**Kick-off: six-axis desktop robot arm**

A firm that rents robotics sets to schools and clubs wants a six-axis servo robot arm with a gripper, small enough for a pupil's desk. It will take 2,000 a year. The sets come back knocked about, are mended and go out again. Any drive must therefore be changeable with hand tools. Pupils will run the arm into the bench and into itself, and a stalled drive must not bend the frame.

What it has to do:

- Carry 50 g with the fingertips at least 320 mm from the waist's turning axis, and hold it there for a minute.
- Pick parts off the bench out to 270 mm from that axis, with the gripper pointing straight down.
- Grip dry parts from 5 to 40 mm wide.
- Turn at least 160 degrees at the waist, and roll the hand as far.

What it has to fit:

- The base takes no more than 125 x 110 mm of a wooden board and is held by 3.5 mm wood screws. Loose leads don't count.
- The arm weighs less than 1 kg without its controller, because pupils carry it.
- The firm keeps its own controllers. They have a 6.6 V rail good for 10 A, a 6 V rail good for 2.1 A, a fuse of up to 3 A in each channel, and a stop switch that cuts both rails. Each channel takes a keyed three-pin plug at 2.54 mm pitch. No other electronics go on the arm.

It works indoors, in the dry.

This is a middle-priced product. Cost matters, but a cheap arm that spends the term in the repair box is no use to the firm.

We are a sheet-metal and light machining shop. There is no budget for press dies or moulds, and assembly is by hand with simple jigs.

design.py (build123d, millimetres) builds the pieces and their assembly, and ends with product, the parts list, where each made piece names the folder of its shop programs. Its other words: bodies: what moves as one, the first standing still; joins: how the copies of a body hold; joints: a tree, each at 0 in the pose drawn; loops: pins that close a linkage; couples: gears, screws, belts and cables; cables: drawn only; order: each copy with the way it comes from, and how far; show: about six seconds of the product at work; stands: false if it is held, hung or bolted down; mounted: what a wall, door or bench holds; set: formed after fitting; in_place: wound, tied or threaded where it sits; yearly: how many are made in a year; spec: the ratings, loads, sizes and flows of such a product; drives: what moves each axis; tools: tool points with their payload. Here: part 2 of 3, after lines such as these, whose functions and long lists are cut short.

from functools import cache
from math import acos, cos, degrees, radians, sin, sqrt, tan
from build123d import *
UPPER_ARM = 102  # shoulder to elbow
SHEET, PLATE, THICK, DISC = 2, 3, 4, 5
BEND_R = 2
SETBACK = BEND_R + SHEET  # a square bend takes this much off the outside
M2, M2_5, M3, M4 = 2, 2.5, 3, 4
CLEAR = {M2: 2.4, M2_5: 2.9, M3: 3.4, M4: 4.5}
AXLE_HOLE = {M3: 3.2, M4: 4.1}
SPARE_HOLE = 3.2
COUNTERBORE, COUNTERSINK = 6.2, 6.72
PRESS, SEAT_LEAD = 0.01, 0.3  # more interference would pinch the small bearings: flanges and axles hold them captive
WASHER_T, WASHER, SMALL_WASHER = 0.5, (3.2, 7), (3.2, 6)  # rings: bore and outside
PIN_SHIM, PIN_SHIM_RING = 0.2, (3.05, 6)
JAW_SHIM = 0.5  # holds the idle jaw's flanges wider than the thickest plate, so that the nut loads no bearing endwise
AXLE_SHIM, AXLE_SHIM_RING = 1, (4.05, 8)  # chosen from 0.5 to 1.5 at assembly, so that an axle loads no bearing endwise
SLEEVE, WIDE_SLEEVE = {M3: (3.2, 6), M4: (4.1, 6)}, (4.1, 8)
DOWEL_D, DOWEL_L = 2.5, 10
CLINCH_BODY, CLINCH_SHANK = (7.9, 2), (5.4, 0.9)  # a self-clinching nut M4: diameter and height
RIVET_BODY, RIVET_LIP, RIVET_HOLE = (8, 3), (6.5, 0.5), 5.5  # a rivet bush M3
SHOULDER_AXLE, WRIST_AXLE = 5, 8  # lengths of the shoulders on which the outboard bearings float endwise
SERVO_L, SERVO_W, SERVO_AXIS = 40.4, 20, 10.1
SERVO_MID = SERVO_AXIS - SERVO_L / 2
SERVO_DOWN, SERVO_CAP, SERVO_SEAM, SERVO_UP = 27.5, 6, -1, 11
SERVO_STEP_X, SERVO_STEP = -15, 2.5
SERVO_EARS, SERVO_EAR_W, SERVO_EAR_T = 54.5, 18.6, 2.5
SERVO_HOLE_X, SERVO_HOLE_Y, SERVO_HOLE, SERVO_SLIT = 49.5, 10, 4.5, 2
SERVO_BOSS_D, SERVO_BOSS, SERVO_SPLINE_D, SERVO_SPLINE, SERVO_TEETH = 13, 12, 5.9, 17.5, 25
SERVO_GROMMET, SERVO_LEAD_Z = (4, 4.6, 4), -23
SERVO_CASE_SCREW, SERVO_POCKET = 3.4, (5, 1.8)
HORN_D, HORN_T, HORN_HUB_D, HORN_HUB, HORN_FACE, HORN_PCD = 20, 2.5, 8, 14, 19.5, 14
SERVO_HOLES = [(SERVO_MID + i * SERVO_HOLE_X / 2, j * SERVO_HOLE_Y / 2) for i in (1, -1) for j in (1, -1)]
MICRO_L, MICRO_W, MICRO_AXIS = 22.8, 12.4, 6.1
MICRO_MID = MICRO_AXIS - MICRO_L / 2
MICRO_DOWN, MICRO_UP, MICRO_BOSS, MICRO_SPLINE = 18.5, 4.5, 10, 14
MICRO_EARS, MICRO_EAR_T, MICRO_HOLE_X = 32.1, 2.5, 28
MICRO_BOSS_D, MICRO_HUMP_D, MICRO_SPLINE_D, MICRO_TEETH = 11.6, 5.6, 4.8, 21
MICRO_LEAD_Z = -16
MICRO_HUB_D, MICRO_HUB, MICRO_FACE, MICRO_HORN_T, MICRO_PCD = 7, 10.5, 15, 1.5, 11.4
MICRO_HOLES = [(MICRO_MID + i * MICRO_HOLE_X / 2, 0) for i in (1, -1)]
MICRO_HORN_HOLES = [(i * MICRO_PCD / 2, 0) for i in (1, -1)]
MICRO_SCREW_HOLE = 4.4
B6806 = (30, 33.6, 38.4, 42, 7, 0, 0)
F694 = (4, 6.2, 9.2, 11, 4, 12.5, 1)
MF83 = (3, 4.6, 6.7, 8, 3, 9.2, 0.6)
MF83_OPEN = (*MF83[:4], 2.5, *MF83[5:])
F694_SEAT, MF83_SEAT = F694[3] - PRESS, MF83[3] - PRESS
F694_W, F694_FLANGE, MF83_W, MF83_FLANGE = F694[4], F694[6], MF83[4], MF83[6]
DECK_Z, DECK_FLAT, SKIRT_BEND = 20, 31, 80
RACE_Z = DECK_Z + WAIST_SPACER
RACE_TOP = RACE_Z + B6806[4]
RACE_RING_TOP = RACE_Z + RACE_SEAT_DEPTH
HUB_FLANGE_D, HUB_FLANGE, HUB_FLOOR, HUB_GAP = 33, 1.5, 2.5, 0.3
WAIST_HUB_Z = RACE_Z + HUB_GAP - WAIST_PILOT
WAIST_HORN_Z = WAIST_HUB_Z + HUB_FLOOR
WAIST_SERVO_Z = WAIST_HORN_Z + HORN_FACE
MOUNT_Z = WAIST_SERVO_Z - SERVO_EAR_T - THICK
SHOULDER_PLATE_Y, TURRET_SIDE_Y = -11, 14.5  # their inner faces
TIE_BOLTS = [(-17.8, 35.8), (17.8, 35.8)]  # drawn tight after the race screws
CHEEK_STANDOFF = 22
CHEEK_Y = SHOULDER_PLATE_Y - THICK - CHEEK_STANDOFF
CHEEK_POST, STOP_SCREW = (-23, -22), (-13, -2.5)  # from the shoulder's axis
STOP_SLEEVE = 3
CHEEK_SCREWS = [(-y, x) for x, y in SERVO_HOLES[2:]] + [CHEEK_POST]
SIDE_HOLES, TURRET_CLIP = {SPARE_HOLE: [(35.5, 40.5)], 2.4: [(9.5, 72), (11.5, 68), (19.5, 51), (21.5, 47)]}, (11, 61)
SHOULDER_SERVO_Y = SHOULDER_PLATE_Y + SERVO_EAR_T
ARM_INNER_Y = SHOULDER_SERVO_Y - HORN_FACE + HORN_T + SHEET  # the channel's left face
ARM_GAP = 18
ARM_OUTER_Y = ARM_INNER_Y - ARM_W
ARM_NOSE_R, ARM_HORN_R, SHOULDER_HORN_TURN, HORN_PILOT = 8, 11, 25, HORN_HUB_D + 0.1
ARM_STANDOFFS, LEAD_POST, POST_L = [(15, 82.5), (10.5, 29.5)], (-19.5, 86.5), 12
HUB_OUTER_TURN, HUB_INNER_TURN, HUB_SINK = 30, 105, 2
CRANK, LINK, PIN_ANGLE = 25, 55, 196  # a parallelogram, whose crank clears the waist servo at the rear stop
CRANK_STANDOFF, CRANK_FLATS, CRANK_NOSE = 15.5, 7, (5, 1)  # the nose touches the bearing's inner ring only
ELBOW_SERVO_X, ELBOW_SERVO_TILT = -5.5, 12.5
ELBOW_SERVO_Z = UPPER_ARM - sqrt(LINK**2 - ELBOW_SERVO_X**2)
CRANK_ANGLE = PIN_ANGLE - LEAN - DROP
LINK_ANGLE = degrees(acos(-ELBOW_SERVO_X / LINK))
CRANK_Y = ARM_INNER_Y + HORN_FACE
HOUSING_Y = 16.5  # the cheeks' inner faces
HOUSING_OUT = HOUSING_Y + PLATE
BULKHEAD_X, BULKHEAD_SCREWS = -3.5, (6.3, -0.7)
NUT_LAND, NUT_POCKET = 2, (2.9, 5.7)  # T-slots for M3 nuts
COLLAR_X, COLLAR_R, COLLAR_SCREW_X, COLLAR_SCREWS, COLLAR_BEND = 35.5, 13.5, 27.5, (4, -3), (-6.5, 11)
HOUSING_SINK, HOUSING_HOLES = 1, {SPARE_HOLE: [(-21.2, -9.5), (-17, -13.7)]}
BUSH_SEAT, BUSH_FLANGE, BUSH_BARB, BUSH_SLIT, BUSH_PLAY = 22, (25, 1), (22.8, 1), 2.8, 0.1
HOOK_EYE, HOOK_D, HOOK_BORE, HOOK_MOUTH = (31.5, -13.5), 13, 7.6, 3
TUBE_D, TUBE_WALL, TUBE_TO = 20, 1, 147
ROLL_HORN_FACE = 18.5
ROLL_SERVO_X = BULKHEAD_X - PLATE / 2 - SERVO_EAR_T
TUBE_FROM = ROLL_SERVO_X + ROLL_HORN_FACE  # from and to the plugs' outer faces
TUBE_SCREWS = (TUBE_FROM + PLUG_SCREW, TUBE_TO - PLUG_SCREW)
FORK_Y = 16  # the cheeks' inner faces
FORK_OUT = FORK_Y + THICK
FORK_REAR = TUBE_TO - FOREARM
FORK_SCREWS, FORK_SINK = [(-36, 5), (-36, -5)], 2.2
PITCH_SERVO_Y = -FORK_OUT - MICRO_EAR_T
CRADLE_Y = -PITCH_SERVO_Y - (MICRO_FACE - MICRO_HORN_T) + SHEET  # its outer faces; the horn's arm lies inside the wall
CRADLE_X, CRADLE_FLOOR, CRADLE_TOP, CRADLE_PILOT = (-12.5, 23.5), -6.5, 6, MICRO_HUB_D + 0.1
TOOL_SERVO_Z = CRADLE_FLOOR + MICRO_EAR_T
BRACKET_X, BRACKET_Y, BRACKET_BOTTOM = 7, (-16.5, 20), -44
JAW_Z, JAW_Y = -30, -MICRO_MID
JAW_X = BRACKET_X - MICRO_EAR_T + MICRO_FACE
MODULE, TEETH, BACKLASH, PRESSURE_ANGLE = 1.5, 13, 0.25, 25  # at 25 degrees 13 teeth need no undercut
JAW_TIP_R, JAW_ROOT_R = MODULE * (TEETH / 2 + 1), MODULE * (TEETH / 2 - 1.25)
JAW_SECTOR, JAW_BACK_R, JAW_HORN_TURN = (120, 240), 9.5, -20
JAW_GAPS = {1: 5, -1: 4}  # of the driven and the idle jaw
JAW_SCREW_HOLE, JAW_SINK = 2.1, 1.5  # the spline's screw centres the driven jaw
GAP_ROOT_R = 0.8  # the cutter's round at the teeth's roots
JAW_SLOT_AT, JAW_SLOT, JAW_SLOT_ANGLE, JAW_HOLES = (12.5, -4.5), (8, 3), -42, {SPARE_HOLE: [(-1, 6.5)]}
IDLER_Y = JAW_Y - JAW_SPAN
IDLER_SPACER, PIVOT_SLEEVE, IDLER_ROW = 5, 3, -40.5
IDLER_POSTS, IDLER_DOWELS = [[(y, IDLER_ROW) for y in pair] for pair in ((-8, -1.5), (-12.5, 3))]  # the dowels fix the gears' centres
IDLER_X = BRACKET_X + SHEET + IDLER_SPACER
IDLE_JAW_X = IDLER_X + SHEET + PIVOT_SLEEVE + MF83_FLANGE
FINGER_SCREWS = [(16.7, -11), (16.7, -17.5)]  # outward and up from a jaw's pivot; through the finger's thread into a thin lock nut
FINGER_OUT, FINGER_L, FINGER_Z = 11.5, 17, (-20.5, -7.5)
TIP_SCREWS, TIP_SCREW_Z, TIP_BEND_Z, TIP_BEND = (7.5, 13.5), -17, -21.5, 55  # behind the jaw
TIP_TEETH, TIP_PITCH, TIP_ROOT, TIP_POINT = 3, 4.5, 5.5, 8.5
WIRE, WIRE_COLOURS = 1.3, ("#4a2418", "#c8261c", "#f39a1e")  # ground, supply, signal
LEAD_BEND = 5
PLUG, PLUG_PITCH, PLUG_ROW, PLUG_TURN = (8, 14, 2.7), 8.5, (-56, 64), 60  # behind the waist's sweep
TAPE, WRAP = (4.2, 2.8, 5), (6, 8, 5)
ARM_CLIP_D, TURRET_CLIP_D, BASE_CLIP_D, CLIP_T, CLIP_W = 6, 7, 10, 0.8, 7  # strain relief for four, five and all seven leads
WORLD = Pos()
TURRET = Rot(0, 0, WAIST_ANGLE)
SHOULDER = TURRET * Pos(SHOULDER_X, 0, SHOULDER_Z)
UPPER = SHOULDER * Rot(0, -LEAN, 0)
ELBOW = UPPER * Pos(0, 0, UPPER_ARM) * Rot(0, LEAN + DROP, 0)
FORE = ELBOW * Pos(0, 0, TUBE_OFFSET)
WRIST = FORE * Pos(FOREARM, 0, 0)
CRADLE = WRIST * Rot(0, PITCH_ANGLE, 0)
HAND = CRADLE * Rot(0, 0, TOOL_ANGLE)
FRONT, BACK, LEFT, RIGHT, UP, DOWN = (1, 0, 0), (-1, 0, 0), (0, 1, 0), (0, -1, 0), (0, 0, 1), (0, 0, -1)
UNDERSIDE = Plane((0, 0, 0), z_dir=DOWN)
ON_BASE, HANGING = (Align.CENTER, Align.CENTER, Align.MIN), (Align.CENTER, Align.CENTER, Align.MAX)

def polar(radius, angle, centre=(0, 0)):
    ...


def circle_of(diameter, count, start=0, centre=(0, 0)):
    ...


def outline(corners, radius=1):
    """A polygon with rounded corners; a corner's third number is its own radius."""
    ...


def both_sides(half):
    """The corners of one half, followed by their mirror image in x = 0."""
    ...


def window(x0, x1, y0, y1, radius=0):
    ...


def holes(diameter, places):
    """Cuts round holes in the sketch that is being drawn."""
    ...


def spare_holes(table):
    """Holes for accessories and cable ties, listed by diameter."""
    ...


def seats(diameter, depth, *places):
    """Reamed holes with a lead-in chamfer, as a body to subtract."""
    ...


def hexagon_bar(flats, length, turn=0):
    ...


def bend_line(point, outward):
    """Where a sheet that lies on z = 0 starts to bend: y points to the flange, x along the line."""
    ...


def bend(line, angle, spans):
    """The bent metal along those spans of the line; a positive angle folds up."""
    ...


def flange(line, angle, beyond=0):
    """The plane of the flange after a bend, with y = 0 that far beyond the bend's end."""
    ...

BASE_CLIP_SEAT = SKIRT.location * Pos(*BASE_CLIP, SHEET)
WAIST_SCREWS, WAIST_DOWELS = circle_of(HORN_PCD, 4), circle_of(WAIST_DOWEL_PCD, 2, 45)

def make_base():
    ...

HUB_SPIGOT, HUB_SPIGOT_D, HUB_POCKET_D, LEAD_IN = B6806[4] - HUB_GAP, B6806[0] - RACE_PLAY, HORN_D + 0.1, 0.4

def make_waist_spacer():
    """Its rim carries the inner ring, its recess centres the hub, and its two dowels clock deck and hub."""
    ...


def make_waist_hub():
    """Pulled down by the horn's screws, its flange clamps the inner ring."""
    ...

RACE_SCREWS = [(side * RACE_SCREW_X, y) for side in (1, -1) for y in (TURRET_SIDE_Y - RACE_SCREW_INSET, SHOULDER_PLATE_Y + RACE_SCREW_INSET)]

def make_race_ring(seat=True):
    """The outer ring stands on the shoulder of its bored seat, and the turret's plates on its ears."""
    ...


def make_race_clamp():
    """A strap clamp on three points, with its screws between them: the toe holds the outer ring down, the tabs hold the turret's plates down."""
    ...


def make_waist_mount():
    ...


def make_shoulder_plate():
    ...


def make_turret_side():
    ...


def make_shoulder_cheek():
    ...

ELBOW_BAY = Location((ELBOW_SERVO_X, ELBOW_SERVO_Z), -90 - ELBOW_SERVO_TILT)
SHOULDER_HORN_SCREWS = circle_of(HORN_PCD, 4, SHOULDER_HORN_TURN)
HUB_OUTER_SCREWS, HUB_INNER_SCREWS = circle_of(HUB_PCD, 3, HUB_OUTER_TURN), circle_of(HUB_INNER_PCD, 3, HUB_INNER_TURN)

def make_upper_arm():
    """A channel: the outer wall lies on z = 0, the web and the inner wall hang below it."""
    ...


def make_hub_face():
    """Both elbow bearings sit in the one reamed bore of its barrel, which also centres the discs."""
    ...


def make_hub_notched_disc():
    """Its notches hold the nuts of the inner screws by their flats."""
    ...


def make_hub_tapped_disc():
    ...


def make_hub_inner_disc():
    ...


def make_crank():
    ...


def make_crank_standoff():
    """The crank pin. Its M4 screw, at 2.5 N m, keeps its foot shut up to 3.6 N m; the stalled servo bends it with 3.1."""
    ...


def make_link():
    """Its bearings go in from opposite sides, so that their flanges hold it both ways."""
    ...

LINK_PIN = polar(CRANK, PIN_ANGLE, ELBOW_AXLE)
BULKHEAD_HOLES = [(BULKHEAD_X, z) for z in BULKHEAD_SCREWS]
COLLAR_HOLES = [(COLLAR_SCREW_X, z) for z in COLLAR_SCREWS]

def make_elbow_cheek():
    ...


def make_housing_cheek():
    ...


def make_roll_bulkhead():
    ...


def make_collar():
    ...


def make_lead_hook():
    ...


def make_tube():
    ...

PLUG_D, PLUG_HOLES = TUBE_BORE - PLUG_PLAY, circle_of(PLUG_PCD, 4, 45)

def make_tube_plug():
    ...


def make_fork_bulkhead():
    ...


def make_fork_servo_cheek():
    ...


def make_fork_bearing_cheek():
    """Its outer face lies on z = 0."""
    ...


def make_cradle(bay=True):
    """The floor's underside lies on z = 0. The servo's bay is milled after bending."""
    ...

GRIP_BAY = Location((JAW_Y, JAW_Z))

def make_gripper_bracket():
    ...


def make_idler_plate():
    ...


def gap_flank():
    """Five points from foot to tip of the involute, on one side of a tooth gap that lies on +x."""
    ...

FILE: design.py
def tooth_gap():
    foot, low, middle, high, tip = gap_flank()
    root = [(JAW_ROOT_R + GAP_ROOT_R, side * GAP_ROOT_R) for side in (1, -1)]
    with BuildSketch() as gap:
        with BuildLine():
            ThreePointArc(foot, low, middle)
            ThreePointArc(middle, high, tip)
            Polyline(tip, (tip[0] + 1, tip[1]), (tip[0] + 1, 0))
            Line(foot, root[0])
            mirror(about=Plane.XZ)
            ThreePointArc(root[0], (JAW_ROOT_R, 0), root[1])
        make_face()
    return gap.sketch


def gap_angles(side):
    return [180 + (k - (JAW_GAPS[side] - 1) / 2) * 360 / TEETH for k in range(JAW_GAPS[side])]


def jaw_outline(side, toothed):
    """x points outward from the jaw's pivot."""
    with BuildSketch() as blank:
        Circle(JAW_TIP_R)
        Polygon((0, 0), *[polar(3 * JAW_TIP_R, a) for a in (JAW_SECTOR[0], 180, JAW_SECTOR[1])], align=None, mode=Mode.INTERSECT)
        top, bottom = [(*polar(JAW_TIP_R, a), 0) for a in JAW_SECTOR]
        add(outline([(-3, 0, 0), top, (1, JAW_BACK_R, 6), (6.5, 7, 4), (20, -4, 2), (20.2, -21), (13.2, -21), (11.5, -12.5, 3), (4, -8.3, 3), bottom]))
        with Locations(JAW_SLOT_AT):
            SlotOverall(*JAW_SLOT, rotation=JAW_SLOT_ANGLE, mode=Mode.SUBTRACT)
        spare_holes(JAW_HOLES)
        holes(CLEAR[M3], FINGER_SCREWS)
        if toothed:
            with Locations(*[Rot(0, 0, a) for a in gap_angles(side)]):
                add(tooth_gap(), mode=Mode.SUBTRACT)
    return blank.sketch


def make_driven_jaw(toothed=True):
    with BuildPart() as jaw:
        with BuildSketch():
            add(jaw_outline(1, toothed))
            holes(M2, circle_of(MICRO_PCD, 2, JAW_HORN_TURN))
        extrude(amount=THICK)
        with Locations((0, 0, THICK)):
            CounterBoreHole(JAW_SCREW_HOLE / 2, MICRO_SCREW_HOLE / 2, JAW_SINK)
    return jaw.part


def make_idle_jaw(toothed=True):
    """It lies between the flanges of two narrow bearings, with a shim between their inner rings."""
    with BuildPart() as jaw:
        with BuildSketch():
            add(jaw_outline(-1, toothed))
            mirror(about=Plane.YZ, mode=Mode.REPLACE)
        extrude(amount=THICK)
        add(seats(MF83_SEAT, THICK, (0, 0, THICK), UNDERSIDE), mode=Mode.SUBTRACT)
    return jaw.part


def make_left_finger():
    """An angle behind the jaw: its flange lies under z = 0, its web runs back along -z."""
    root, (low, high) = FINGER_OUT + BEND_R, FINGER_Z
    edge = bend_line((root, 0), 180).offset(-SHEET)
    with BuildPart() as finger:
        with BuildSketch(Plane.XY.offset(-SHEET)):
            add(outline([(root, low, 0), (20, low), (20, high), (root, high, 0)]))
            holes(M3, FINGER_SCREWS)
        extrude(amount=SHEET)
        add(bend(edge, -90, [(low, high)]))
        with BuildSketch(flange(edge, -90)):
            add(outline([(low, 0, 0), (high, 0, 0), (high, 2), (-13.5, 4.5), (-13.5, FINGER_L - SETBACK), (low, FINGER_L - SETBACK)]))
            holes(AXLE_HOLE[M3], [(TIP_SCREW_Z, back - SETBACK) for back in TIP_SCREWS])
        extrude(amount=SHEET)
    return finger.part


def make_right_finger():
    with BuildPart() as finger:
        add(make_left_finger())
        mirror(about=Plane.YZ, mode=Mode.REPLACE)
    return finger.part


def make_left_fingertip():
    """x runs back from the jaw; the toothed lip is bent inward."""
    start, end = SETBACK, SETBACK + TIP_TEETH * TIP_PITCH
    edge = bend_line((0, TIP_BEND_Z), -90)
    teeth = [corner for k in range(TIP_TEETH) for corner in ((-start - k * TIP_PITCH, TIP_ROOT, 0), (-start - (k + 0.5) * TIP_PITCH, TIP_POINT, 0.6))]
    with BuildPart() as tip:
        with BuildSketch():
            add(outline([(start, TIP_BEND_Z, 0), (end, TIP_BEND_Z, 0), (end, -20.5, 0), (22, -20, 3), (22, -15, 3), (17, -12, 3), (start, -12)]))
            holes(CLEAR[M3], [(back, TIP_SCREW_Z) for back in TIP_SCREWS])
        extrude(amount=SHEET)
        add(bend(edge, -TIP_BEND, [(-end, -start)]))
        with BuildSketch(flange(edge, -TIP_BEND)):
            add(outline([(-start, 0, 0), *teeth, (-end, TIP_ROOT, 0), (-end, 0, 0)]))
        extrude(amount=SHEET)
    return tip.part


def make_right_fingertip():
    with BuildPart() as tip:
        add(make_left_fingertip())
        mirror(about=Plane.YZ, mode=Mode.REPLACE)
    return tip.part


# ======== bought parts

def spline(diameter, teeth):
    with BuildSketch() as section:
        Polygon(*[polar(diameter / 2 - 0.25 * (k % 2), k * 180 / teeth) for k in range(2 * teeth)], align=None)
    return section.sketch


def case_screw_heads(places, z, diameter):
    """The recessed heads of the four case screws in a servo's bottom, as a body to subtract."""
    with BuildPart() as recess:
        with Locations(*[(x, y, z) for x, y in places]):
            Cylinder(diameter / 2 + 0.3, 1.2, align=ON_BASE)
            with Locations((0, 0, 0.3)):
                Cylinder(diameter / 2, 0.9, align=ON_BASE, mode=Mode.SUBTRACT)
            Box(0.6 * diameter, 0.4, 0.9, align=ON_BASE)
            Box(0.4, 0.6 * diameter, 0.9, align=ON_BASE)
    return recess.part


def servo_section():
    with BuildSketch() as section:
        with Locations((SERVO_MID, 0)):
            RectangleRounded(SERVO_L, SERVO_W, 1.5)
    return section.sketch


def make_servo_gear_cap():
    with BuildPart() as cap:
        extrude(Pos(0, 0, SERVO_SEAM) * servo_section(), SERVO_UP - SERVO_SEAM)
        chamfer(cap.edges().group_by(Axis.Z)[-1], 0.8)
        with Locations((SERVO_STEP_X, 0, SERVO_UP - SERVO_STEP)):
            Box(SERVO_L, SERVO_W, SERVO_STEP, align=(Align.MAX, Align.CENTER, Align.MIN), mode=Mode.SUBTRACT)
        with BuildSketch():
            with Locations((SERVO_MID, 0)):
                RectangleRounded(SERVO_EARS, SERVO_EAR_W, 2)
            holes(SERVO_HOLE, SERVO_HOLES)
            for x, y in SERVO_HOLES:  # each hole is slit to the ear's end
                with Locations(Location((x, y), 0 if x > SERVO_MID else 180)):
                    Rectangle(SERVO_HOLE, SERVO_SLIT, align=(Align.MIN, Align.CENTER), mode=Mode.SUBTRACT)
        extrude(amount=SERVO_EAR_T)
        with BuildSketch(Plane.XZ):  # ribs on the ears
            with Locations((SERVO_MID, SERVO_EAR_T)):
                Polygon(*both_sides([(SERVO_L / 2, 2.5), (SERVO_L / 2 + 3.5, 0)]), align=None)
        extrude(amount=0.7, both=True)
        with Locations((0, 0, SERVO_UP)):
            Cylinder(SERVO_BOSS_D / 2, SERVO_BOSS - SERVO_UP, align=ON_BASE)
            with Locations((-8, 0)):
                Cylinder(5, SERVO_BOSS - SERVO_UP, align=ON_BASE)
        with Locations((0, 0, SERVO_BOSS)):
            Hole(SERVO_SPLINE_D / 2 + 0.05, 6)
    return cap.part


def make_servo_shell():
    with BuildPart() as shell:
        extrude(Pos(0, 0, SERVO_SEAM) * servo_section(), -(SERVO_DOWN - SERVO_CAP + SERVO_SEAM))
    return shell.part


def make_servo_bottom():
    with BuildPart() as bottom:
        extrude(Pos(0, 0, -SERVO_DOWN) * servo_section(), SERVO_CAP)
        chamfer(bottom.edges().group_by(Axis.Z)[0], 1.3)
        corners = [(SERVO_MID + i * 17.6, j * 7.4) for i in (1, -1) for j in (1, -1)]
        add(case_screw_heads(corners, -SERVO_DOWN, SERVO_CASE_SCREW), mode=Mode.SUBTRACT)
        with BuildSketch(Plane.XY.offset(-SERVO_DOWN)):  # the heads stand in pockets that are open at the corners
            with Locations((SERVO_MID, 0)):
                with GridLocations(SERVO_L, SERVO_W, 2, 2):
                    RectangleRounded(2 * SERVO_POCKET[0], 2 * SERVO_POCKET[0], SERVO_POCKET[0] / 2)
            holes(SERVO_CASE_SCREW, corners)
        extrude(amount=SERVO_POCKET[1], mode=Mode.SUBTRACT)
        with Locations((SERVO_AXIS, 0, SERVO_LEAD_Z)):
            Box(*SERVO_GROMMET, align=(Align.MIN, Align.CENTER, Align.CENTER))
    return bottom.part


def make_servo_output():
    with BuildPart() as output:
        with Locations((0, 0, SERVO_BOSS - 6)):
            Cylinder(SERVO_SPLINE_D / 2, 7.5, align=ON_BASE)
        extrude(Pos(0, 0, SERVO_SPLINE) * spline(SERVO_SPLINE_D, SERVO_TEETH), -4)
        with Locations((0, 0, SERVO_SPLINE)):
            Hole(M3 / 2, 6)
    return output.part


def disc_horn(face, hole, places):
    with BuildPart() as horn:
        with Locations((0, 0, HORN_HUB)):
            Cylinder(HORN_HUB_D / 2, face - HORN_HUB, align=ON_BASE)
        with BuildSketch(Plane.XY.offset(face)):
            Circle(HORN_D / 2)
            holes(hole, places)
        extrude(amount=-HORN_T)
        chamfer(horn.faces().sort_by(Axis.Z)[-1].outer_wire().edges(), LEAD_IN)
        extrude(Pos(0, 0, HORN_HUB) * spline(SERVO_SPLINE_D, SERVO_TEETH), SERVO_SPLINE - HORN_HUB, mode=Mode.SUBTRACT)
        Hole(SPARE_HOLE / 2)
    return horn.part


def make_disc_horn():
    """25-tooth spline, four M3 on a circle of 14."""
    return disc_horn(HORN_FACE, M3, circle_of(HORN_PCD, 4))


def make_roll_horn():
    return disc_horn(ROLL_HORN_FACE, 2.7, PLUG_HOLES)


def make_micro_case():
    with BuildPart() as case:
        with BuildSketch(Plane.XY.offset(-MICRO_DOWN)):
            with Locations((MICRO_MID, 0)):
                RectangleRounded(MICRO_L, MICRO_W, 0.8)
        extrude(amount=MICRO_DOWN + MICRO_UP)
        for z in (-2, 4 - MICRO_DOWN):  # seams between lid, middle and floor
            with BuildSketch(Plane.XY.offset(z)):
                with Locations((MICRO_MID, 0)):
                    Rectangle(MICRO_L, MICRO_W)
                    RectangleRounded(MICRO_L - 0.5, MICRO_W - 0.5, 0.6, mode=Mode.SUBTRACT)
            extrude(amount=0.3, mode=Mode.SUBTRACT)
        with BuildSketch():
            with Locations((MICRO_MID, 0)):
                RectangleRounded(MICRO_EARS, MICRO_W - 0.4, 1)
            holes(2.2, MICRO_HOLES)
        extrude(amount=MICRO_EAR_T)
        with BuildSketch(Plane.XY.offset(MICRO_UP)):
            Circle(MICRO_BOSS_D / 2)
            with Locations((-6.3, 0)):
                Circle(MICRO_HUMP_D / 2)
        extrude(amount=MICRO_BOSS - MICRO_UP)
        with Locations((0, 0, MICRO_BOSS)):
            Hole(MICRO_SPLINE_D / 2 + 0.05, 5)
        corners = [(MICRO_MID + i * 9.6, j * 4.4) for i in (1, -1) for j in (1, -1)]
        add(case_screw_heads(corners, -MICRO_DOWN, 1.8), mode=Mode.SUBTRACT)
    return case.part


def make_micro_output():
    with BuildPart() as output:
        with Locations((0, 0, MICRO_BOSS - 5)):
            Cylinder(MICRO_SPLINE_D / 2, 5.5, align=ON_BASE)
        extrude(Pos(0, 0, MICRO_SPLINE) * spline(MICRO_SPLINE_D, MICRO_TEETH), -5)
        with Locations((0, 0, MICRO_SPLINE)):
            Hole(M2 / 2, 5)
    return output.part


def make_micro_horn():
    with BuildPart() as horn:
        with Locations((0, 0, MICRO_HUB)):
            Cylinder(MICRO_HUB_D / 2, MICRO_FACE - MICRO_HUB, align=ON_BASE)
        with BuildSketch(Plane.XY.offset(MICRO_FACE)):
            SlotOverall(MICRO_PCD + 5, 5.5)
            holes(2.2, MICRO_HORN_HOLES)
        extrude(amount=-MICRO_HORN_T)
        extrude(Pos(0, 0, MICRO_HUB) * spline(MICRO_SPLINE_D, MICRO_TEETH), MICRO_SPLINE - MICRO_HUB, mode=Mode.SUBTRACT)
        Hole(1.1)
    return horn.part


@cache
def make_inner_ring(bearing):
    bore, rim, _, _, width, *_ = bearing
    with BuildPart() as ring:
        Cylinder(rim / 2, width, align=ON_BASE)
        Hole(bore / 2)
        chamfer(ring.edges().filter_by(GeomType.CIRCLE), 0.15)
    return ring.part


@cache
def make_outer_ring(bearing):
    """With its shields; a flange lies on z = 0."""
    _, rim, lip, outside, width, flange_d, flange_t = bearing
    with BuildPart() as ring:
        Cylinder(outside / 2, width, align=ON_BASE)
        chamfer(ring.edges().filter_by(GeomType.CIRCLE), 0.15)
        if flange_d:
            Cylinder(flange_d / 2, flange_t, align=ON_BASE)
        with Locations((0, 0, 0), (0, 0, width)):
            Cylinder(lip / 2, 0.6, mode=Mode.SUBTRACT)
        Hole(rim / 2 + 0.03)
    return ring.part


def make_bush():
    """A slit clip bearing: its flange lies under z = 0, and its barb cannot close once the tube is in."""
    with BuildPart() as bush:
        Cylinder(BUSH_FLANGE[0] / 2, BUSH_FLANGE[1], align=HANGING)
        Cylinder(BUSH_SEAT / 2, SHEET + BUSH_PLAY, align=ON_BASE)
        with Locations((0, 0, SHEET + BUSH_PLAY)):
            Cone(BUSH_BARB[0] / 2, BUSH_SEAT / 2 - SEAT_LEAD, BUSH_BARB[1], align=ON_BASE)
        Hole((TUBE_D + BUSH_PLAY) / 2)
        Box(BUSH_SEAT, BUSH_SLIT, BUSH_SEAT, align=(Align.MIN, Align.CENTER, Align.CENTER), mode=Mode.SUBTRACT)
    return bush.part


def shank(d, length):
    with BuildPart() as part:
        with Locations((0, 0, -length)):
            Cylinder(d / 2, length, align=ON_BASE)
        chamfer(part.edges().group_by(Axis.Z)[0], 0.12 * d)
    return part.part


@cache
def make_cap_screw(d, length):
    head, key = {M2: (3.8, 1.5), M2_5: (4.5, 2), M3: (5.5, 2.5), M4: (7, 3)}[d]
    with BuildPart() as screw:
        Cylinder(head / 2, d, align=ON_BASE)
        chamfer(screw.edges().group_by(Axis.Z)[-1], d / 10)
        with BuildSketch(Plane.XY.offset(d)):
            RegularPolygon(key / 2, 6, major_radius=False)
        extrude(amount=-0.55 * d, mode=Mode.SUBTRACT)
        add(shank(d, length))
    return screw.part


def domed_head(diameter, rim, height, top):
    with BuildPart() as head:
        with BuildSketch(Plane.XZ):
            with BuildLine():
                Polyline((top / 2, height), (0, height), (0, 0), (diameter / 2, 0), (diameter / 2, rim))
                RadiusArc((top / 2, height), (diameter / 2, rim), diameter / 2)
            make_face()
        revolve(axis=Axis.Z)
    return head.part


@cache
def make_button_screw(length):
    """M3."""
    with BuildPart() as screw:
        add(domed_head(5.7, 0.3, 1.65, 2.6))
        with BuildSketch(Plane.XY.offset(1.65)):
            RegularPolygon(1, 6, major_radius=False)
        extrude(amount=-1.1, mode=Mode.SUBTRACT)
        add(shank(M3, length))
    return screw.part


@cache
def make_countersunk_screw(length):
    """M3; the top of its head lies on z = 0."""
    with BuildPart() as screw:
        Cone(M3 / 2, COUNTERSINK / 2, (COUNTERSINK - M3) / 2, align=HANGING)
        add(shank(M3, length))
        with BuildSketch():
            RegularPolygon(1, 6, major_radius=False)
        extrude(amount=-1.1, mode=Mode.SUBTRACT)
    return screw.part


@cache
def make_pan_screw(length, collar=0):
    """M2, cross recess; a collar of that diameter spreads the load."""
    height = 1.6
    with BuildPart() as screw:
        add(domed_head(4, 0.7, height, 2.4))
        if collar:
            Cylinder(collar / 2, 0.4, align=ON_BASE)
        with Locations((0, 0, height)):
            Box(2, 0.5, height, mode=Mode.SUBTRACT)
            Box(0.5, 2, height, mode=Mode.SUBTRACT)
        add(shank(M2, length))
    return screw.part


@cache
def make_wafer_screw(length):
    """M2, with a hexagon socket of 1.3."""
    with BuildPart() as screw:
        add(domed_head(4, 0.4, 0.8, 2.8))
        add(shank(M2, length))
        with BuildSketch(Plane.XY.offset(0.8)):
            RegularPolygon(0.65, 6, major_radius=False)
        extrude(amount=-0.8, mode=Mode.SUBTRACT)
    return screw.part


AXLE_NECK, AXLE_THREAD = 1.5, 7


def make_shoulder_screw(length):
    """4 across, M3; the end of its shoulder lies on z = 0."""
    with BuildPart() as screw:
        with Locations((0, 0, length)):
            Cylinder(3.5, 3, align=ON_BASE)
        chamfer(screw.edges().group_by(Axis.Z)[-1], 0.3)
        with BuildSketch(Plane.XY.offset(length + 3)):
            RegularPolygon(1, 6, major_radius=False)
        extrude(amount=-1.5, mode=Mode.SUBTRACT)
        Cylinder(F694[0] / 2, length, align=ON_BASE)
        Cylinder(1.1, AXLE_NECK, align=HANGING)
        with Locations((0, 0, -AXLE_NECK)):
            add(shank(M3, AXLE_THREAD - AXLE_NECK))
    return screw.part


def make_rivet_bush():
    """Its body stands on z = 0; its serrated spigot is riveted over behind the sheet."""
    with BuildPart() as bush:
        Cylinder(RIVET_BODY[0] / 2, RIVET_BODY[1], align=ON_BASE)
        chamfer(bush.edges().group_by(Axis.Z)[-1], 0.3)
        Cylinder(RIVET_HOLE / 2, SHEET, align=HANGING)
        with Locations((0, 0, -SHEET)):
            Cylinder(RIVET_LIP[0] / 2, RIVET_LIP[1], align=HANGING)
        Hole(M3 / 2)
    return bush.part


def make_clinch_nut():
    with BuildPart() as nut:
        Cylinder(CLINCH_BODY[0] / 2, CLINCH_BODY[1], align=ON_BASE)
        Cylinder(CLINCH_SHANK[0] / 2, CLINCH_SHANK[1], align=HANGING)
        Hole(M4 / 2)
    return nut.part


def make_dowel():
    with BuildPart() as dowel:
        Cylinder(DOWEL_D / 2, DOWEL_L, align=ON_BASE)
        chamfer(dowel.edges().filter_by(GeomType.CIRCLE), DOWEL_D / 10)
    return dowel.part


NUT = {M3: (5.5, 2.4), M4: (7, 3.2)}


@cache
def make_nut(d, thin=False):
    flats, height = NUT[d]
    with BuildPart() as nut:
        add(hexagon_bar(flats, d / 2 if thin else height))
        Hole(d / 2)
    return nut.part

@cache
def make_lock_nut():
    """M3, with a nylon insert."""
    with BuildPart() as nut:
        add(hexagon_bar(*NUT[M3]))
        Cylinder(2.6, 4, align=ON_BASE)
        fillet(nut.edges().group_by(Axis.Z)[-1], 0.5)
        Hole(M3 / 2)
    return nut.part


STANDOFF_THREAD, STUD = 6, 6


@cache
def make_standoff(length, stud=0):
    """M3; with a stud at z = 0, or tapped at both ends."""
    with BuildPart() as standoff:
        add(hexagon_bar(NUT[M3][0], length, 30))
        with Locations((0, 0, length), *[(0, 0, 0)] * (not stud)):
            Cylinder(M3 / 2, 2 * STANDOFF_THREAD, mode=Mode.SUBTRACT)
        if stud:
            add(shank(M3, stud))
    return standoff.part


@cache
def make_sleeve(bore, outside, length):
    with BuildPart() as sleeve:
        Cylinder(outside / 2, length, align=ON_BASE)
        Hole(bore / 2)
    return sleeve.part


def make_servo_plug():
    """Three sockets at 2.54; two bevelled edges key it. The lead enters at y = 0."""
    width, length, height = PLUG
    with BuildPart() as plug:
        Box(*PLUG, align=(Align.CENTER, Align.MIN, Align.MIN))
        chamfer(plug.edges().filter_by(Axis.Y).group_by(Axis.Z)[-1], 0.6)
        with Locations((0, length, height / 2)):
            with GridLocations(2.54, 0, 3, 1):
                Box(0.9, length, 0.9, mode=Mode.SUBTRACT)
        with Locations((0, length - 5, height)):  # windows of the contacts' latches
            with GridLocations(2.54, 0, 3, 1):
                Box(1.3, 4, 0.8, mode=Mode.SUBTRACT)
    return plug.part


def clip_eye(bundle, along=0):
    """A point on the axis of a clip's loop."""
    return (CLIP_W / 2 + bundle / 2 + CLIP_T, along, bundle / 2 + CLIP_T)


def make_lead_clip(bundle):
    """A P-clip, closed: its flat back lies on z = 0, its screw on z."""
    x, _, z = clip_eye(bundle)
    with BuildPart() as clip:
        with BuildSketch(Plane.XZ):
            add(window(-CLIP_W / 2, x, 0, 2 * CLIP_T))
            with Locations((x, z)):
                Circle(z)
            holes(bundle, [(x, z)])
        extrude(amount=CLIP_W / 2, both=True)
        Hole(CLEAR[M3] / 2)
    return clip.part


def make_tape_band():
    width, height, length = TAPE
    with BuildPart() as band:
        with BuildSketch():
            RectangleRounded(width + 0.6, height + 0.6, 1.2)
            RectangleRounded(width, height, 0.9, mode=Mode.SUBTRACT)
        extrude(amount=length / 2, both=True)
    return band.part


# ======== places

def facing(origin, z_dir, x_dir=None):
    return Plane(origin, x_dir=x_dir or (FRONT if z_dir[0] == 0 else LEFT), z_dir=z_dir).location


def beside(y):
    """For a side plate whose left face is at y."""
    return facing((0, y, 0), RIGHT)


def across(x):
    """For a cross plate whose rear face is at x."""
    return facing((x, 0, 0), FRONT)


def on_side(frame, points, y, toward, turn=0):
    """Places on a side face at y, for screws, nuts and spacers that stand toward the left or right."""
    return [frame * facing((x, y, z), toward) * Rot(0, 0, turn) for x, z in points]


def on_face(frame, points, z, flipped=False):
    return [frame * Pos(x, y, z) * Rot(180 * flipped, 0, 0) for x, y in points]


def behind(seat, grip, turn=0):
    """The place of the nut for a screw on that seat."""
    return seat * Pos(0, 0, -grip) * Rot(180, 0, turn)


WAIST_SERVO = TURRET * facing((0, 0, WAIST_SERVO_Z), DOWN)
SHOULDER_SERVO = SHOULDER * facing((0, SHOULDER_SERVO_Y, 0), RIGHT, UP)
ELBOW_SERVO = UPPER * beside(ARM_INNER_Y) * ELBOW_BAY * Rot(180, 0, 0)
ROLL_SERVO = FORE * facing((ROLL_SERVO_X, 0, 0), FRONT, UP)
PITCH_SERVO = WRIST * facing((0, PITCH_SERVO_Y, 0), LEFT)
TOOL_SERVO = CRADLE * facing((0, 0, TOOL_SERVO_Z), DOWN, BACK)
GRIP_SERVO = HAND * across(BRACKET_X - MICRO_EAR_T) * GRIP_BAY
SERVOS, MICROS = [WAIST_SERVO, SHOULDER_SERVO, ELBOW_SERVO, ROLL_SERVO], [PITCH_SERVO, TOOL_SERVO, GRIP_SERVO]

CRANK_AXIS = UPPER * beside(0) * Location((ELBOW_SERVO_X, ELBOW_SERVO_Z), CRANK_ANGLE)
CRANK_PIN = polar(CRANK, CRANK_ANGLE, (ELBOW_SERVO_X, ELBOW_SERVO_Z))
WAIST_OUTPUT = facing((0, 0, WAIST_SERVO_Z), DOWN)
SHOULDER_OUTPUT = UPPER * beside(SHOULDER_SERVO_Y) * Rot(0, 0, SHOULDER_HORN_TURN)
ELBOW_OUTPUT = CRANK_AXIS * Pos(0, 0, -ARM_INNER_Y) * Rot(180, 0, 0)
TOOL_OUTPUT = HAND * facing((0, 0, TOOL_SERVO_Z), DOWN, LEFT)
PITCH_OUTPUT = CRADLE * facing((0, PITCH_SERVO_Y, 0), LEFT)
GRIP_OUTPUT = GRIP_SERVO * Rot(0, 0, JAW_HORN_TURN)
OUTPUTS, MICRO_OUTPUTS = [WAIST_OUTPUT, SHOULDER_OUTPUT, ELBOW_OUTPUT, ROLL_SERVO], [PITCH_OUTPUT, TOOL_OUTPUT, GRIP_OUTPUT]

HUB = UPPER * Pos(0, 0, UPPER_ARM)
HUB_Y = [ARM_INNER_Y - SHEET - run for run in (0, THICK, THICK + DISC, THICK + 2 * DISC, 2 * THICK + 2 * DISC)]  # the discs' faces
PIN_Y = -HOUSING_OUT - PIN_SHIM - MF83_W  # the outer face of the link's bearing on the forearm
ON_EARS, OVER_EARS = [on_face(ELBOW_SERVO, SERVO_HOLES, SERVO_EAR_T + lift) for lift in (0, WASHER_T)]
IN_CHANNEL = on_face(ELBOW_SERVO, SERVO_HOLES, -SHEET, flipped=True)
BULKHEAD_SEATS = on_side(FORE, BULKHEAD_HOLES[::-1], -HOUSING_OUT, RIGHT) + on_side(FORE, BULKHEAD_HOLES, HOUSING_OUT, LEFT)
PLUGS = [FORE * facing((TUBE_FROM, 0, 0), FRONT, DOWN), FORE * facing((TUBE_TO, 0, 0), BACK, DOWN)]
LEFT_JAW, RIGHT_JAW = [HAND * across(x) * Pos(y, JAW_Z) for x, y in ((JAW_X, JAW_Y), (IDLE_JAW_X, IDLER_Y))]
LEFT_TIP = LEFT_JAW * facing((FINGER_OUT, 0, 0), FRONT, DOWN)
RIGHT_TIP = RIGHT_JAW * facing((-FINGER_OUT, 0, 0), BACK, UP)

PIVOT_BEARINGS = [  # shoulder, elbow inside and outside, wrist
    *on_side(SHOULDER, [(0, 0)], ARM_OUTER_Y - F694_FLANGE, LEFT),
    *on_side(HUB, [(0, 0)], ARM_INNER_Y + F694_FLANGE, RIGHT),
    *on_side(HUB, [(0, 0)], HUB_Y[4], LEFT),
    *on_side(WRIST, [(0, 0)], FORK_OUT + F694_FLANGE, RIGHT),
]
PIN_BEARINGS = [*on_side(UPPER, [CRANK_PIN], CRANK_Y - CRANK_STANDOFF, RIGHT), *on_side(FORE, [LINK_PIN], PIN_Y, LEFT)]  # crank, forearm
JAW_BEARINGS = [*on_face(RIGHT_JAW, [(0, 0)], 2 * MF83_OPEN[4] + JAW_SHIM - MF83_FLANGE, flipped=True), *on_face(RIGHT_JAW, [(0, 0)], -MF83_FLANGE)]  # in front, behind
AXLE_BUSHES = [*on_side(SHOULDER, [(0, 0)], CHEEK_Y - SHEET, RIGHT), *on_side(CRADLE, [(0, 0)], CRADLE_Y, LEFT)]
DOWELS = on_face(WORLD, WAIST_DOWELS, WAIST_HORN_Z - HUB_GAP, flipped=True) + on_face(HAND * across(0), IDLER_DOWELS, (BRACKET_X + IDLER_X + SHEET - DOWEL_L) / 2)
ELBOW_SLEEVE = -HOUSING_OUT - ARM_INNER_Y - F694_FLANGE
HUB_SLEEVE = ARM_INNER_Y + F694_FLANGE - HUB_Y[4] - 2 * F694_W - AXLE_SHIM
FINGER_SEATS = [place for side, jaw in ((1, LEFT_JAW), (-1, RIGHT_JAW)) for place in on_face(jaw, [(side * x, z) for x, z in FINGER_SCREWS], THICK)]
TIP_SEATS = [place for side, tip in ((1, LEFT_TIP), (-1, RIGHT_TIP)) for place in on_face(tip, [(side * x, TIP_SCREW_Z) for x in TIP_SCREWS], SHEET)]
FORK_SEATS = [place for side, toward in ((-1, RIGHT), (1, LEFT)) for place in on_side(WRIST, FORK_SCREWS, side * (FORK_OUT - FORK_SINK), toward)]
LOWER_EARS = on_face(SHOULDER_SERVO, SERVO_HOLES[2:], 0, flipped=True)
CLIPS = [
    *on_side(UPPER, [LEAD_POST], ARM_OUTER_Y + SHEET + POST_L + 2 * CLIP_T, RIGHT, 180),
    *on_side(TURRET, [TURRET_CLIP], TURRET_SIDE_Y + SHEET, LEFT, 180),
    Pos(0, 0, DECK_Z - SHEET) * BASE_CLIP_SEAT * Rot(0, 0, -90),
]
LEAD_PLUGS = [Location(PLUG_ROW, PLUG_TURN) * Pos(k * PLUG_PITCH, 0) for k in range(len(SERVOS + MICROS))]


# ======== leads: flat, three wires side by side

def run(body, frame, across, *points):
    """Stops on one body; the wires lie side by side along "across"."""
    origin = frame.position
    return [(body, (frame * Pos(*p)).position, (frame * Pos(*across)).position - origin, 0) for p in points]


def lane(number, stops):
    """The same way, that many leads further across the bundle."""
    return [(*stop[:3], stop[3] + number) for stop in stops]


def stations(stops):
    """Along a lead: the body, and a plane whose z is the lead's heading and whose x lies across its wires."""
    points, out = [stop[1] for stop in stops], []
    for k, (body, here, across, number) in enumerate(stops):
        before, after = here - points[max(k - 1, 0)], points[min(k + 1, len(points) - 1)] - here
        heading = (before * after.length**2 + after * before.length**2 if 0 < k < len(points) - 1 else before + after).normalized()
        across = (across - heading * across.dot(heading)).normalized()
        out.append((body, Plane(here + heading.cross(across) * number * WIRE, x_dir=across, z_dir=heading)))
    return out


def leaving(body, frame, x, z, sweep, toward):
    """Straight out of a servo's case, then round an arc that turns that way."""
    arc = [Vector(x + 0.3, 0, z) + (Vector(FRONT) * sin(radians(a)) + Vector(toward) * (1 - cos(radians(a)))) * LEAD_BEND for a in (*range(0, sweep + 1, 45), sweep + 5)]
    return run(body, frame, UP if toward == LEFT else LEFT, (x, 0, z), *map(tuple, arc))


def from_servo(body, frame, sweep, toward):
    return leaving(body, frame, SERVO_AXIS + SERVO_GROMMET[0], SERVO_LEAD_Z, sweep, toward)


def from_micro(body, frame, sweep=0, toward=UP):
    return leaving(body, frame, MICRO_AXIS, MICRO_LEAD_Z, sweep, toward)


def to_plug(plug):
    return run("base", plug, BACK, (0, -10, PLUG[2]), (0, -1, PLUG[2] / 2), (0, 0, PLUG[2] / 2))


def through_clip(body, clip, bundle, sense):
    return run(body, clip, (sense, 0, 0), *[clip_eye(bundle, sense * along * CLIP_W / 2) for along in (-1, 1)])


ALONG_TUBE = [  # a slack loop from the wrist to the hook, and round behind the elbow's link
    *run("fork", WRIST, LEFT, (-46, 12, -18)),
    *run("forearm", FORE, (0, 1, -1), (112, 47, -42), (80, 69, -55), (52, 62, -43)),
    *run("forearm", FORE, DOWN, (37, 37, -18), (HOOK_EYE[0], 24, HOOK_EYE[1]), (HOOK_EYE[0], 19, HOOK_EYE[1]), (25, 12, -16.5), (12, 15, -21)),
    *run("forearm", FORE, DOWN, (-6, 17.5, -25), (-19, 16, -36), (-24, 4, -45)),
]
DOWN_ARM = [
    *run("upper arm", UPPER, (1, 0, 1), (-46, -16, 102)),
    *run("upper arm", UPPER, (1, 0, 0.5), (-39, -32, 102)),
    *lane(0.5, through_clip("upper arm", CLIPS[0], ARM_CLIP_D, -1)[::-1]),
    *run("upper arm", UPPER, FRONT, (-26, -36, 64), (-25, -37, 44), (-26, -32, 26)),
]
THROUGH_BASE_CLIP = [
    *run("base", WORLD, DOWN, (-2, 62, 11), (-4, 48, 17)),
    *through_clip("base", CLIPS[2], BASE_CLIP_D, -1),
    *run("base", WORLD, DOWN, (-31, 44, 19)),
]
OVER_TURRET = [  # slack for the shoulder, the clip, and a loop for the waist's whole swing
    *run("upper arm", UPPER, FRONT, (-27, -18, 22)),
    *run("turret", TURRET, FRONT, (-20, -3, 106), (-21, 16, 96), (-7, 22, 80)),
    *through_clip("turret", CLIPS[1], TURRET_CLIP_D, -1),
    *run("turret", TURRET, FRONT, (3, 27, 44)),
    *run("base", WORLD, (1, 0, -1), (23, 48, 22)),
    *run("base", WORLD, DOWN, (21, 73, 7), (9, 86, 5), (-1, 76, 6)),
    *lane(1, THROUGH_BASE_CLIP),
]
BESIDE_TURRET = [  # a loose loop on the bench, back to the base
    *run("turret", TURRET, (-1, -1, 0), (28, 33, 75)),
    *run("turret", WORLD, BACK, (47, 19, 53)),
    *run("base", WORLD, BACK, (46.5, 45, 27), (45, 66, 6), (37, 81, 3), (21, 110, 4)),
    *run("base", WORLD, DOWN, (7, 120, 4), (-5, 108, 4), (-6, 82, 5)),
]
TO_BASE = DOWN_ARM + OVER_TURRET
LEADS = {  # in the order of their plugs
    "elbow": [*from_servo("upper arm", ELBOW_SERVO, 90, UP), *lane(2, OVER_TURRET)],
    "roll": [*from_servo("forearm", ROLL_SERVO, 90, UP), *run("forearm", FORE, (1, 1, 0), (-17, -4, 18)), *run("forearm", FORE, FRONT, (-15, -13, 8), (-15, -13.2, -25)), *lane(1, TO_BASE)],
    "pitch": [*from_micro("fork", PITCH_SERVO, 90, LEFT),
              *run("fork", WRIST, LEFT, (8.5, -38, -11.5), (-1.5, -38, -23), (-13, -38, -33), (-21, -38, -32), (-27, -38, -27.5), (-35, -38, -24), (-36, -35, -16)),
              *run("fork", WRIST, FRONT, (-33, -25, -13.5), (-33, -6, -16)), *lane(1, ALONG_TUBE), *TO_BASE],
    "tool roll": [*from_micro("cradle", TOOL_SERVO), *run("fork", WRIST, LEFT, (-25, 4, -6)), *ALONG_TUBE, *lane(-1, TO_BASE)],
    "grip": [*from_micro("hand", GRIP_SERVO, 90, DOWN), *run("fork", WRIST, LEFT, (-16, 24, -40), (-32, 20, -30)), *lane(-1, ALONG_TUBE), *lane(-2, TO_BASE)],
    "shoulder": [*from_servo("turret", SHOULDER_SERVO, 135, DOWN), *lane(0.5, BESIDE_TURRET), *lane(-2, THROUGH_BASE_CLIP)],
    "waist": [*from_servo("turret", WAIST_SERVO, 90, DOWN), *run("turret", TURRET, BACK, (19, 7, 85), (22, 22, 85)), *lane(-0.5, BESIDE_TURRET), *lane(-3, THROUGH_BASE_CLIP)],
}
LEADS = {name: stations(stops + to_plug(plug)) for plug, (name, stops) in zip(LEAD_PLUGS, LEADS.items())}
TAPE_PLACES = [plane.location * Pos(0, -WIRE / 2) for _, plane in (LEADS["shoulder"][k] for k in (8, 10, 11))]

if __name__ == "__main__":
    gear_cap, shell, bottom, output = make_servo_gear_cap(), make_servo_shell(), make_servo_bottom(), make_servo_output()
    micro_case, micro_output, micro_horn, horn = make_micro_case(), make_micro_output(), make_micro_horn(), make_disc_horn()
    race_clamp, tube_plug, dowel, rivet_bush = make_race_clamp(), make_tube_plug(), make_dowel(), make_rivet_bush()
    assembly = Compound(children=[
        Pos(0, 0, DECK_Z - SHEET) * make_base(),  # Base-1
        Pos(0, 0, DECK_Z) * make_waist_spacer(),  # Waist spacer-1
        Pos(0, 0, WAIST_HUB_Z) * make_waist_hub(),  # Waist hub-1
        TURRET * Pos(0, 0, RACE_RING_TOP - PLATE) * make_race_ring(),  # Race ring-1
        TURRET * Pos(0, 0, RACE_TOP) * race_clamp,  # Race clamp-1
        TURRET * Pos(0, 0, RACE_TOP + PLATE) * Rot(0, 180, 0) * race_clamp,  # Race clamp-2
        TURRET * Pos(0, 0, MOUNT_Z) * make_waist_mount(),  # Waist mount-1
        TURRET * beside(SHOULDER_PLATE_Y) * make_shoulder_plate(),  # Shoulder plate-1
        TURRET * beside(TURRET_SIDE_Y + SHEET) * make_turret_side(),  # Turret side-1
        SHOULDER * beside(CHEEK_Y) * make_shoulder_cheek(),  # Shoulder cheek-1
        UPPER * beside(ARM_OUTER_Y + SHEET) * make_upper_arm(),  # Upper arm-1
        HUB * beside(HUB_Y[0]) * make_hub_inner_disc(),  # Hub inner disc-1
        HUB * beside(HUB_Y[1]) * make_hub_tapped_disc(),  # Hub tapped disc-1
        HUB * beside(HUB_Y[2]) * make_hub_notched_disc(),  # Hub notched disc-1
        HUB * beside(HUB_Y[3]) * make_hub_face(),  # Hub face-1
        CRANK_AXIS * Pos(0, 0, -CRANK_Y - PLATE) * make_crank(),  # Crank-1
        CRANK_AXIS * Pos(CRANK, 0, -CRANK_Y) * make_crank_standoff(),  # Crank standoff-1
        UPPER * beside(PIN_Y + MF83_FLANGE + SHEET) * Location(CRANK_PIN, LINK_ANGLE) * make_link(),  # Link-1
        FORE * beside(-HOUSING_Y) * make_elbow_cheek(),  # Elbow cheek-1
        FORE * beside(HOUSING_OUT) * make_housing_cheek(),  # Housing cheek-1
        FORE * across(BULKHEAD_X - PLATE / 2) * make_roll_bulkhead(),  # Roll bulkhead-1
        FORE * across(COLLAR_X - SHEET) * make_collar(),  # Collar-1
        FORE * beside(HOUSING_OUT + PLATE) * make_lead_hook(),  # Lead hook-1
        FORE * make_tube(),  # Tube-1
        *[place * tube_plug for place in PLUGS],  # Tube plug
        WRIST * across(FORK_REAR) * make_fork_bulkhead(),  # Fork bulkhead-1
        WRIST * beside(-FORK_Y) * make_fork_servo_cheek(),  # Fork servo cheek-1
        WRIST * beside(FORK_OUT) * make_fork_bearing_cheek(),  # Fork bearing cheek-1
        CRADLE * Pos(0, 0, CRADLE_FLOOR - SHEET) * make_cradle(),  # Cradle-1
        HAND * across(BRACKET_X) * make_gripper_bracket(),  # Gripper bracket-1
        HAND * across(IDLER_X) * make_idler_plate(),  # Idler plate-1
        LEFT_JAW * make_driven_jaw(),  # Driven jaw-1
        RIGHT_JAW * make_idle_jaw(),  # Idle jaw-1
        LEFT_JAW * make_left_finger(),  # Left finger-1
        RIGHT_JAW * make_right_finger(),  # Right finger-1
        LEFT_TIP * make_left_fingertip(),  # Left fingertip-1
        RIGHT_TIP * make_right_fingertip(),  # Right fingertip-1
        *[place * gear_cap for place in SERVOS],  # Servo gear cap
        *[place * shell for place in SERVOS],  # Servo shell
        *[place * bottom for place in SERVOS],  # Servo bottom
        *[place * output for place in OUTPUTS],  # Servo output
        *[place * horn for place in OUTPUTS[:3]],  # Disc horn
        ROLL_SERVO * make_roll_horn(),  # Roll horn-1
        *[place * micro_case for place in MICROS],  # Micro servo case
        *[place * micro_output for place in MICRO_OUTPUTS],  # Micro servo output
        *[place * micro_horn for place in MICRO_OUTPUTS],  # Micro horn
        Pos(0, 0, RACE_Z) * make_inner_ring(B6806),  # Waist bearing inner-1
        Pos(0, 0, RACE_Z) * make_outer_ring(B6806),  # Waist bearing outer-1
        *[place * make_inner_ring(F694) for place in PIVOT_BEARINGS],  # Pivot bearing inner
        *[place * make_outer_ring(F694) for place in PIVOT_BEARINGS],  # Pivot bearing outer
        *[place * make_inner_ring(MF83) for place in PIN_BEARINGS],  # Pin bearing inner
        *[place * make_outer_ring(MF83) for place in PIN_BEARINGS],  # Pin bearing outer
        *[place * make_inner_ring(MF83_OPEN) for place in JAW_BEARINGS],  # Jaw bearing inner
        *[place * make_outer_ring(MF83_OPEN) for place in JAW_BEARINGS],  # Jaw bearing outer
        *[place * dowel for place in DOWELS],  # Dowel
        FORE * across(COLLAR_X - SHEET) * Rot(0, 0, -90) * make_bush(),  # Collar bush-1
        *[place * make_standoff(CHEEK_STANDOFF) for place in on_side(SHOULDER, CHEEK_SCREWS[:2], CHEEK_Y, LEFT)],  # Cheek standoff
        *[place * make_standoff(CHEEK_STANDOFF, STUD) for place in on_side(SHOULDER, [CHEEK_POST], CHEEK_Y + CHEEK_STANDOFF, RIGHT, 30)],  # Cheek post
        *[place * make_standoff(ARM_GAP) for place in on_side(UPPER, ARM_STANDOFFS, HUB_Y[0], RIGHT)],  # Arm standoff
        *[place * make_standoff(POST_L) for place in on_side(UPPER, [LEAD_POST], ARM_OUTER_Y + SHEET, LEFT)],  # Lead post
        *[place * make_sleeve(*WIDE_SLEEVE, ELBOW_SLEEVE) for place in on_side(HUB, [(0, 0)], -HOUSING_OUT, RIGHT)],  # Elbow sleeve
        *[place * make_sleeve(*WIDE_SLEEVE, HUB_SLEEVE) for place in on_side(HUB, [(0, 0)], HUB_Y[4] + F694_W + AXLE_SHIM, LEFT)],  # Hub sleeve
        PIVOT_BEARINGS[2] * Pos(0, 0, F694_W) * make_sleeve(*AXLE_SHIM_RING, AXLE_SHIM),  # Axle shim-1
        PIN_BEARINGS[1] * Pos(0, 0, MF83_W) * make_sleeve(*PIN_SHIM_RING, PIN_SHIM),  # Pin shim-1
        JAW_BEARINGS[1] * Pos(0, 0, MF83_OPEN[4]) * make_sleeve(*PIN_SHIM_RING, JAW_SHIM),  # Jaw shim-1
        *[place * make_sleeve(*SLEEVE[M3], IDLER_SPACER) for place in on_face(HAND * across(0), IDLER_POSTS, BRACKET_X + SHEET)],  # Idler spacer
        JAW_BEARINGS[1] * Pos(0, 0, -PIVOT_SLEEVE) * make_sleeve(*SLEEVE[M3], PIVOT_SLEEVE),  # Jaw sleeve-1
        *[place * make_cap_screw(M3, 12) for place in on_face(WORLD, WAIST_SCREWS, DECK_Z - SHEET, flipped=True)],  # Deck screw
        *[place * make_cap_screw(M3, 12) for place in on_face(TURRET, RACE_SCREWS, RACE_RING_TOP - PLATE, flipped=True)],  # Race screw
        *[place * make_cap_screw(M3, 40) for place in on_side(TURRET, TIE_BOLTS, SHOULDER_PLATE_Y - THICK, RIGHT)],  # Tie bolt
        *[place * make_lock_nut() for place in on_side(TURRET, TIE_BOLTS, TURRET_SIDE_Y + SHEET, LEFT)],  # Tie nut
        *[place * make_cap_screw(M4, 8) for place in on_face(WAIST_SERVO, SERVO_HOLES, 0, flipped=True)],  # Servo screw
        *[place * make_cap_screw(M4, 8) for place in on_face(SHOULDER_SERVO, SERVO_HOLES[:2], 0, flipped=True)],  # Servo screw
        *[place * make_cap_screw(M4, 6) for place in on_face(ROLL_SERVO, SERVO_HOLES, 0, flipped=True)],  # Roll servo screw
        *[place * make_sleeve(*WASHER, WASHER_T) for place in LOWER_EARS + ON_EARS],  # Ear washer
        *[place * Pos(0, 0, WASHER_T) * make_cap_screw(M3, 12) for place in LOWER_EARS],  # Standoff screw
        *[place * make_cap_screw(M3, 8) for place in OVER_EARS[:2] + IN_CHANNEL[2:]],  # Elbow servo screw
        *[place * make_nut(M3) for place in IN_CHANNEL[:2] + OVER_EARS[2:]],  # Elbow servo nut
        *[place * Pos(0, 0, face) * make_cap_screw(M3, 6) for place, face in zip(OUTPUTS, 3 * [HORN_FACE] + [ROLL_HORN_FACE])],  # Horn screw
        *[place * make_cap_screw(M3, 6) for place in on_side(SHOULDER, CHEEK_SCREWS, CHEEK_Y - SHEET, RIGHT)],  # Cheek screw
        *[place * make_sleeve(*SLEEVE[M4], STOP_SLEEVE) for place in on_side(SHOULDER, [STOP_SCREW], CHEEK_Y - SHEET, RIGHT)],  # Stop sleeve
        *[place * make_cap_screw(M4, 10) for place in on_side(SHOULDER, [STOP_SCREW], CHEEK_Y - SHEET - STOP_SLEEVE, RIGHT)],  # Stop screw
        *[place * make_nut(M4) for place in on_side(SHOULDER, [STOP_SCREW], CHEEK_Y, LEFT)],  # Stop nut
        *[place * rivet_bush for place in AXLE_BUSHES],  # Axle bush
        AXLE_BUSHES[0] * Pos(0, 0, RIVET_BODY[1]) * make_shoulder_screw(SHOULDER_AXLE),  # Shoulder axle-1
        AXLE_BUSHES[1] * Pos(0, 0, RIVET_BODY[1]) * make_shoulder_screw(WRIST_AXLE),  # Wrist axle-1
        PIVOT_BEARINGS[2] * Rot(180, 0, 0) * make_cap_screw(M4, 30),  # Elbow axle-1
        ELBOW * facing((0, -HOUSING_Y, 0), LEFT) * make_clinch_nut(),  # Axle nut-1
        *[place * make_button_screw(5) for place in on_side(UPPER, SHOULDER_HORN_SCREWS, ARM_INNER_Y, LEFT)],  # Shoulder horn screw
        *[place * make_cap_screw(M3, 6) for place in on_side(UPPER, [*ARM_STANDOFFS, LEAD_POST], ARM_OUTER_Y, RIGHT)],  # Arm screw
        *[place * make_cap_screw(M3, 6) for place in on_side(UPPER, ARM_STANDOFFS, ARM_INNER_Y, LEFT)],  # Arm screw
        *[place * make_countersunk_screw(14) for place in on_side(HUB, HUB_INNER_SCREWS, ARM_INNER_Y, LEFT)],  # Hub inner screw
        *[place * make_nut(M3) for place in on_side(HUB, HUB_INNER_SCREWS, HUB_Y[2], RIGHT, HUB_INNER_TURN)],  # Hub nut
        *[place * make_cap_screw(M3, 12) for place in on_side(HUB, HUB_OUTER_SCREWS, HUB_Y[4] + HUB_SINK, RIGHT)],  # Hub screw
        *[place * make_cap_screw(M3, 6) for place in on_face(ELBOW_OUTPUT, circle_of(HORN_PCD, 4), HORN_FACE + PLATE)],  # Crank screw
        *[place * make_cap_screw(M4, 10) for place in on_side(UPPER, [CRANK_PIN], CRANK_Y + PLATE, LEFT)],  # Crank standoff screw
        PIN_BEARINGS[0] * Pos(0, 0, MF83_W) * make_cap_screw(M3, 8),  # Crank pin screw-1
        PIN_BEARINGS[1] * Rot(180, 0, 0) * make_cap_screw(M3, 8),  # Link pin-1
        *[place * make_sleeve(*SMALL_WASHER, WASHER_T) for place in BULKHEAD_SEATS],  # Bulkhead washer
        BULKHEAD_SEATS[0] * Pos(0, 0, WASHER_T) * make_button_screw(8),  # Low bulkhead screw-1
        *[place * Pos(0, 0, WASHER_T) * make_cap_screw(M3, 8) for place in BULKHEAD_SEATS[1:]],  # Bulkhead screw
        *[place * make_nut(M3) for side, toward in ((-1, LEFT), (1, RIGHT)) for place in on_side(FORE, BULKHEAD_HOLES, side * (HOUSING_Y - NUT_LAND), toward)],  # Bulkhead nut
        *[place * make_cap_screw(M3, 8) for place in on_side(FORE, COLLAR_HOLES[:1], HOUSING_SINK - HOUSING_OUT, RIGHT)],  # Collar screw
        *[place * make_cap_screw(M3, 12) for place in on_side(FORE, COLLAR_HOLES, HOUSING_OUT + PLATE, LEFT)],  # Hook screw
        *[place * make_nut(M3) for place in on_side(FORE, COLLAR_HOLES[:1], SHEET - HOUSING_Y, LEFT) + on_side(FORE, COLLAR_HOLES, HOUSING_Y - SHEET, RIGHT)],  # Collar nut

        *[place * make_cap_screw(M2_5, 8) for plug, grip in zip(PLUGS, (HORN_T, SHEET)) for place in on_face(plug, PLUG_HOLES, -grip, flipped=True)],  # Plug screw
        *[FORE * facing((x, 0, -TUBE_D / 2), DOWN) * make_cap_screw(M3, 6) for x in TUBE_SCREWS],  # Tube screw
        *[place * make_cap_screw(M3, 8) for place in FORK_SEATS],  # Fork screw
        *[behind(place, THICK - FORK_SINK + SHEET, 30) * make_nut(M3) for place in FORK_SEATS],  # Fork nut
        *[place * make_pan_screw(5, collar=5) for servo in MICROS for place in on_face(servo, MICRO_HOLES, 0, flipped=True)],  # Micro servo screw
        *[place * make_wafer_screw(4) for place in on_face(PITCH_OUTPUT, MICRO_HORN_HOLES, MICRO_FACE)],  # Pitch horn screw
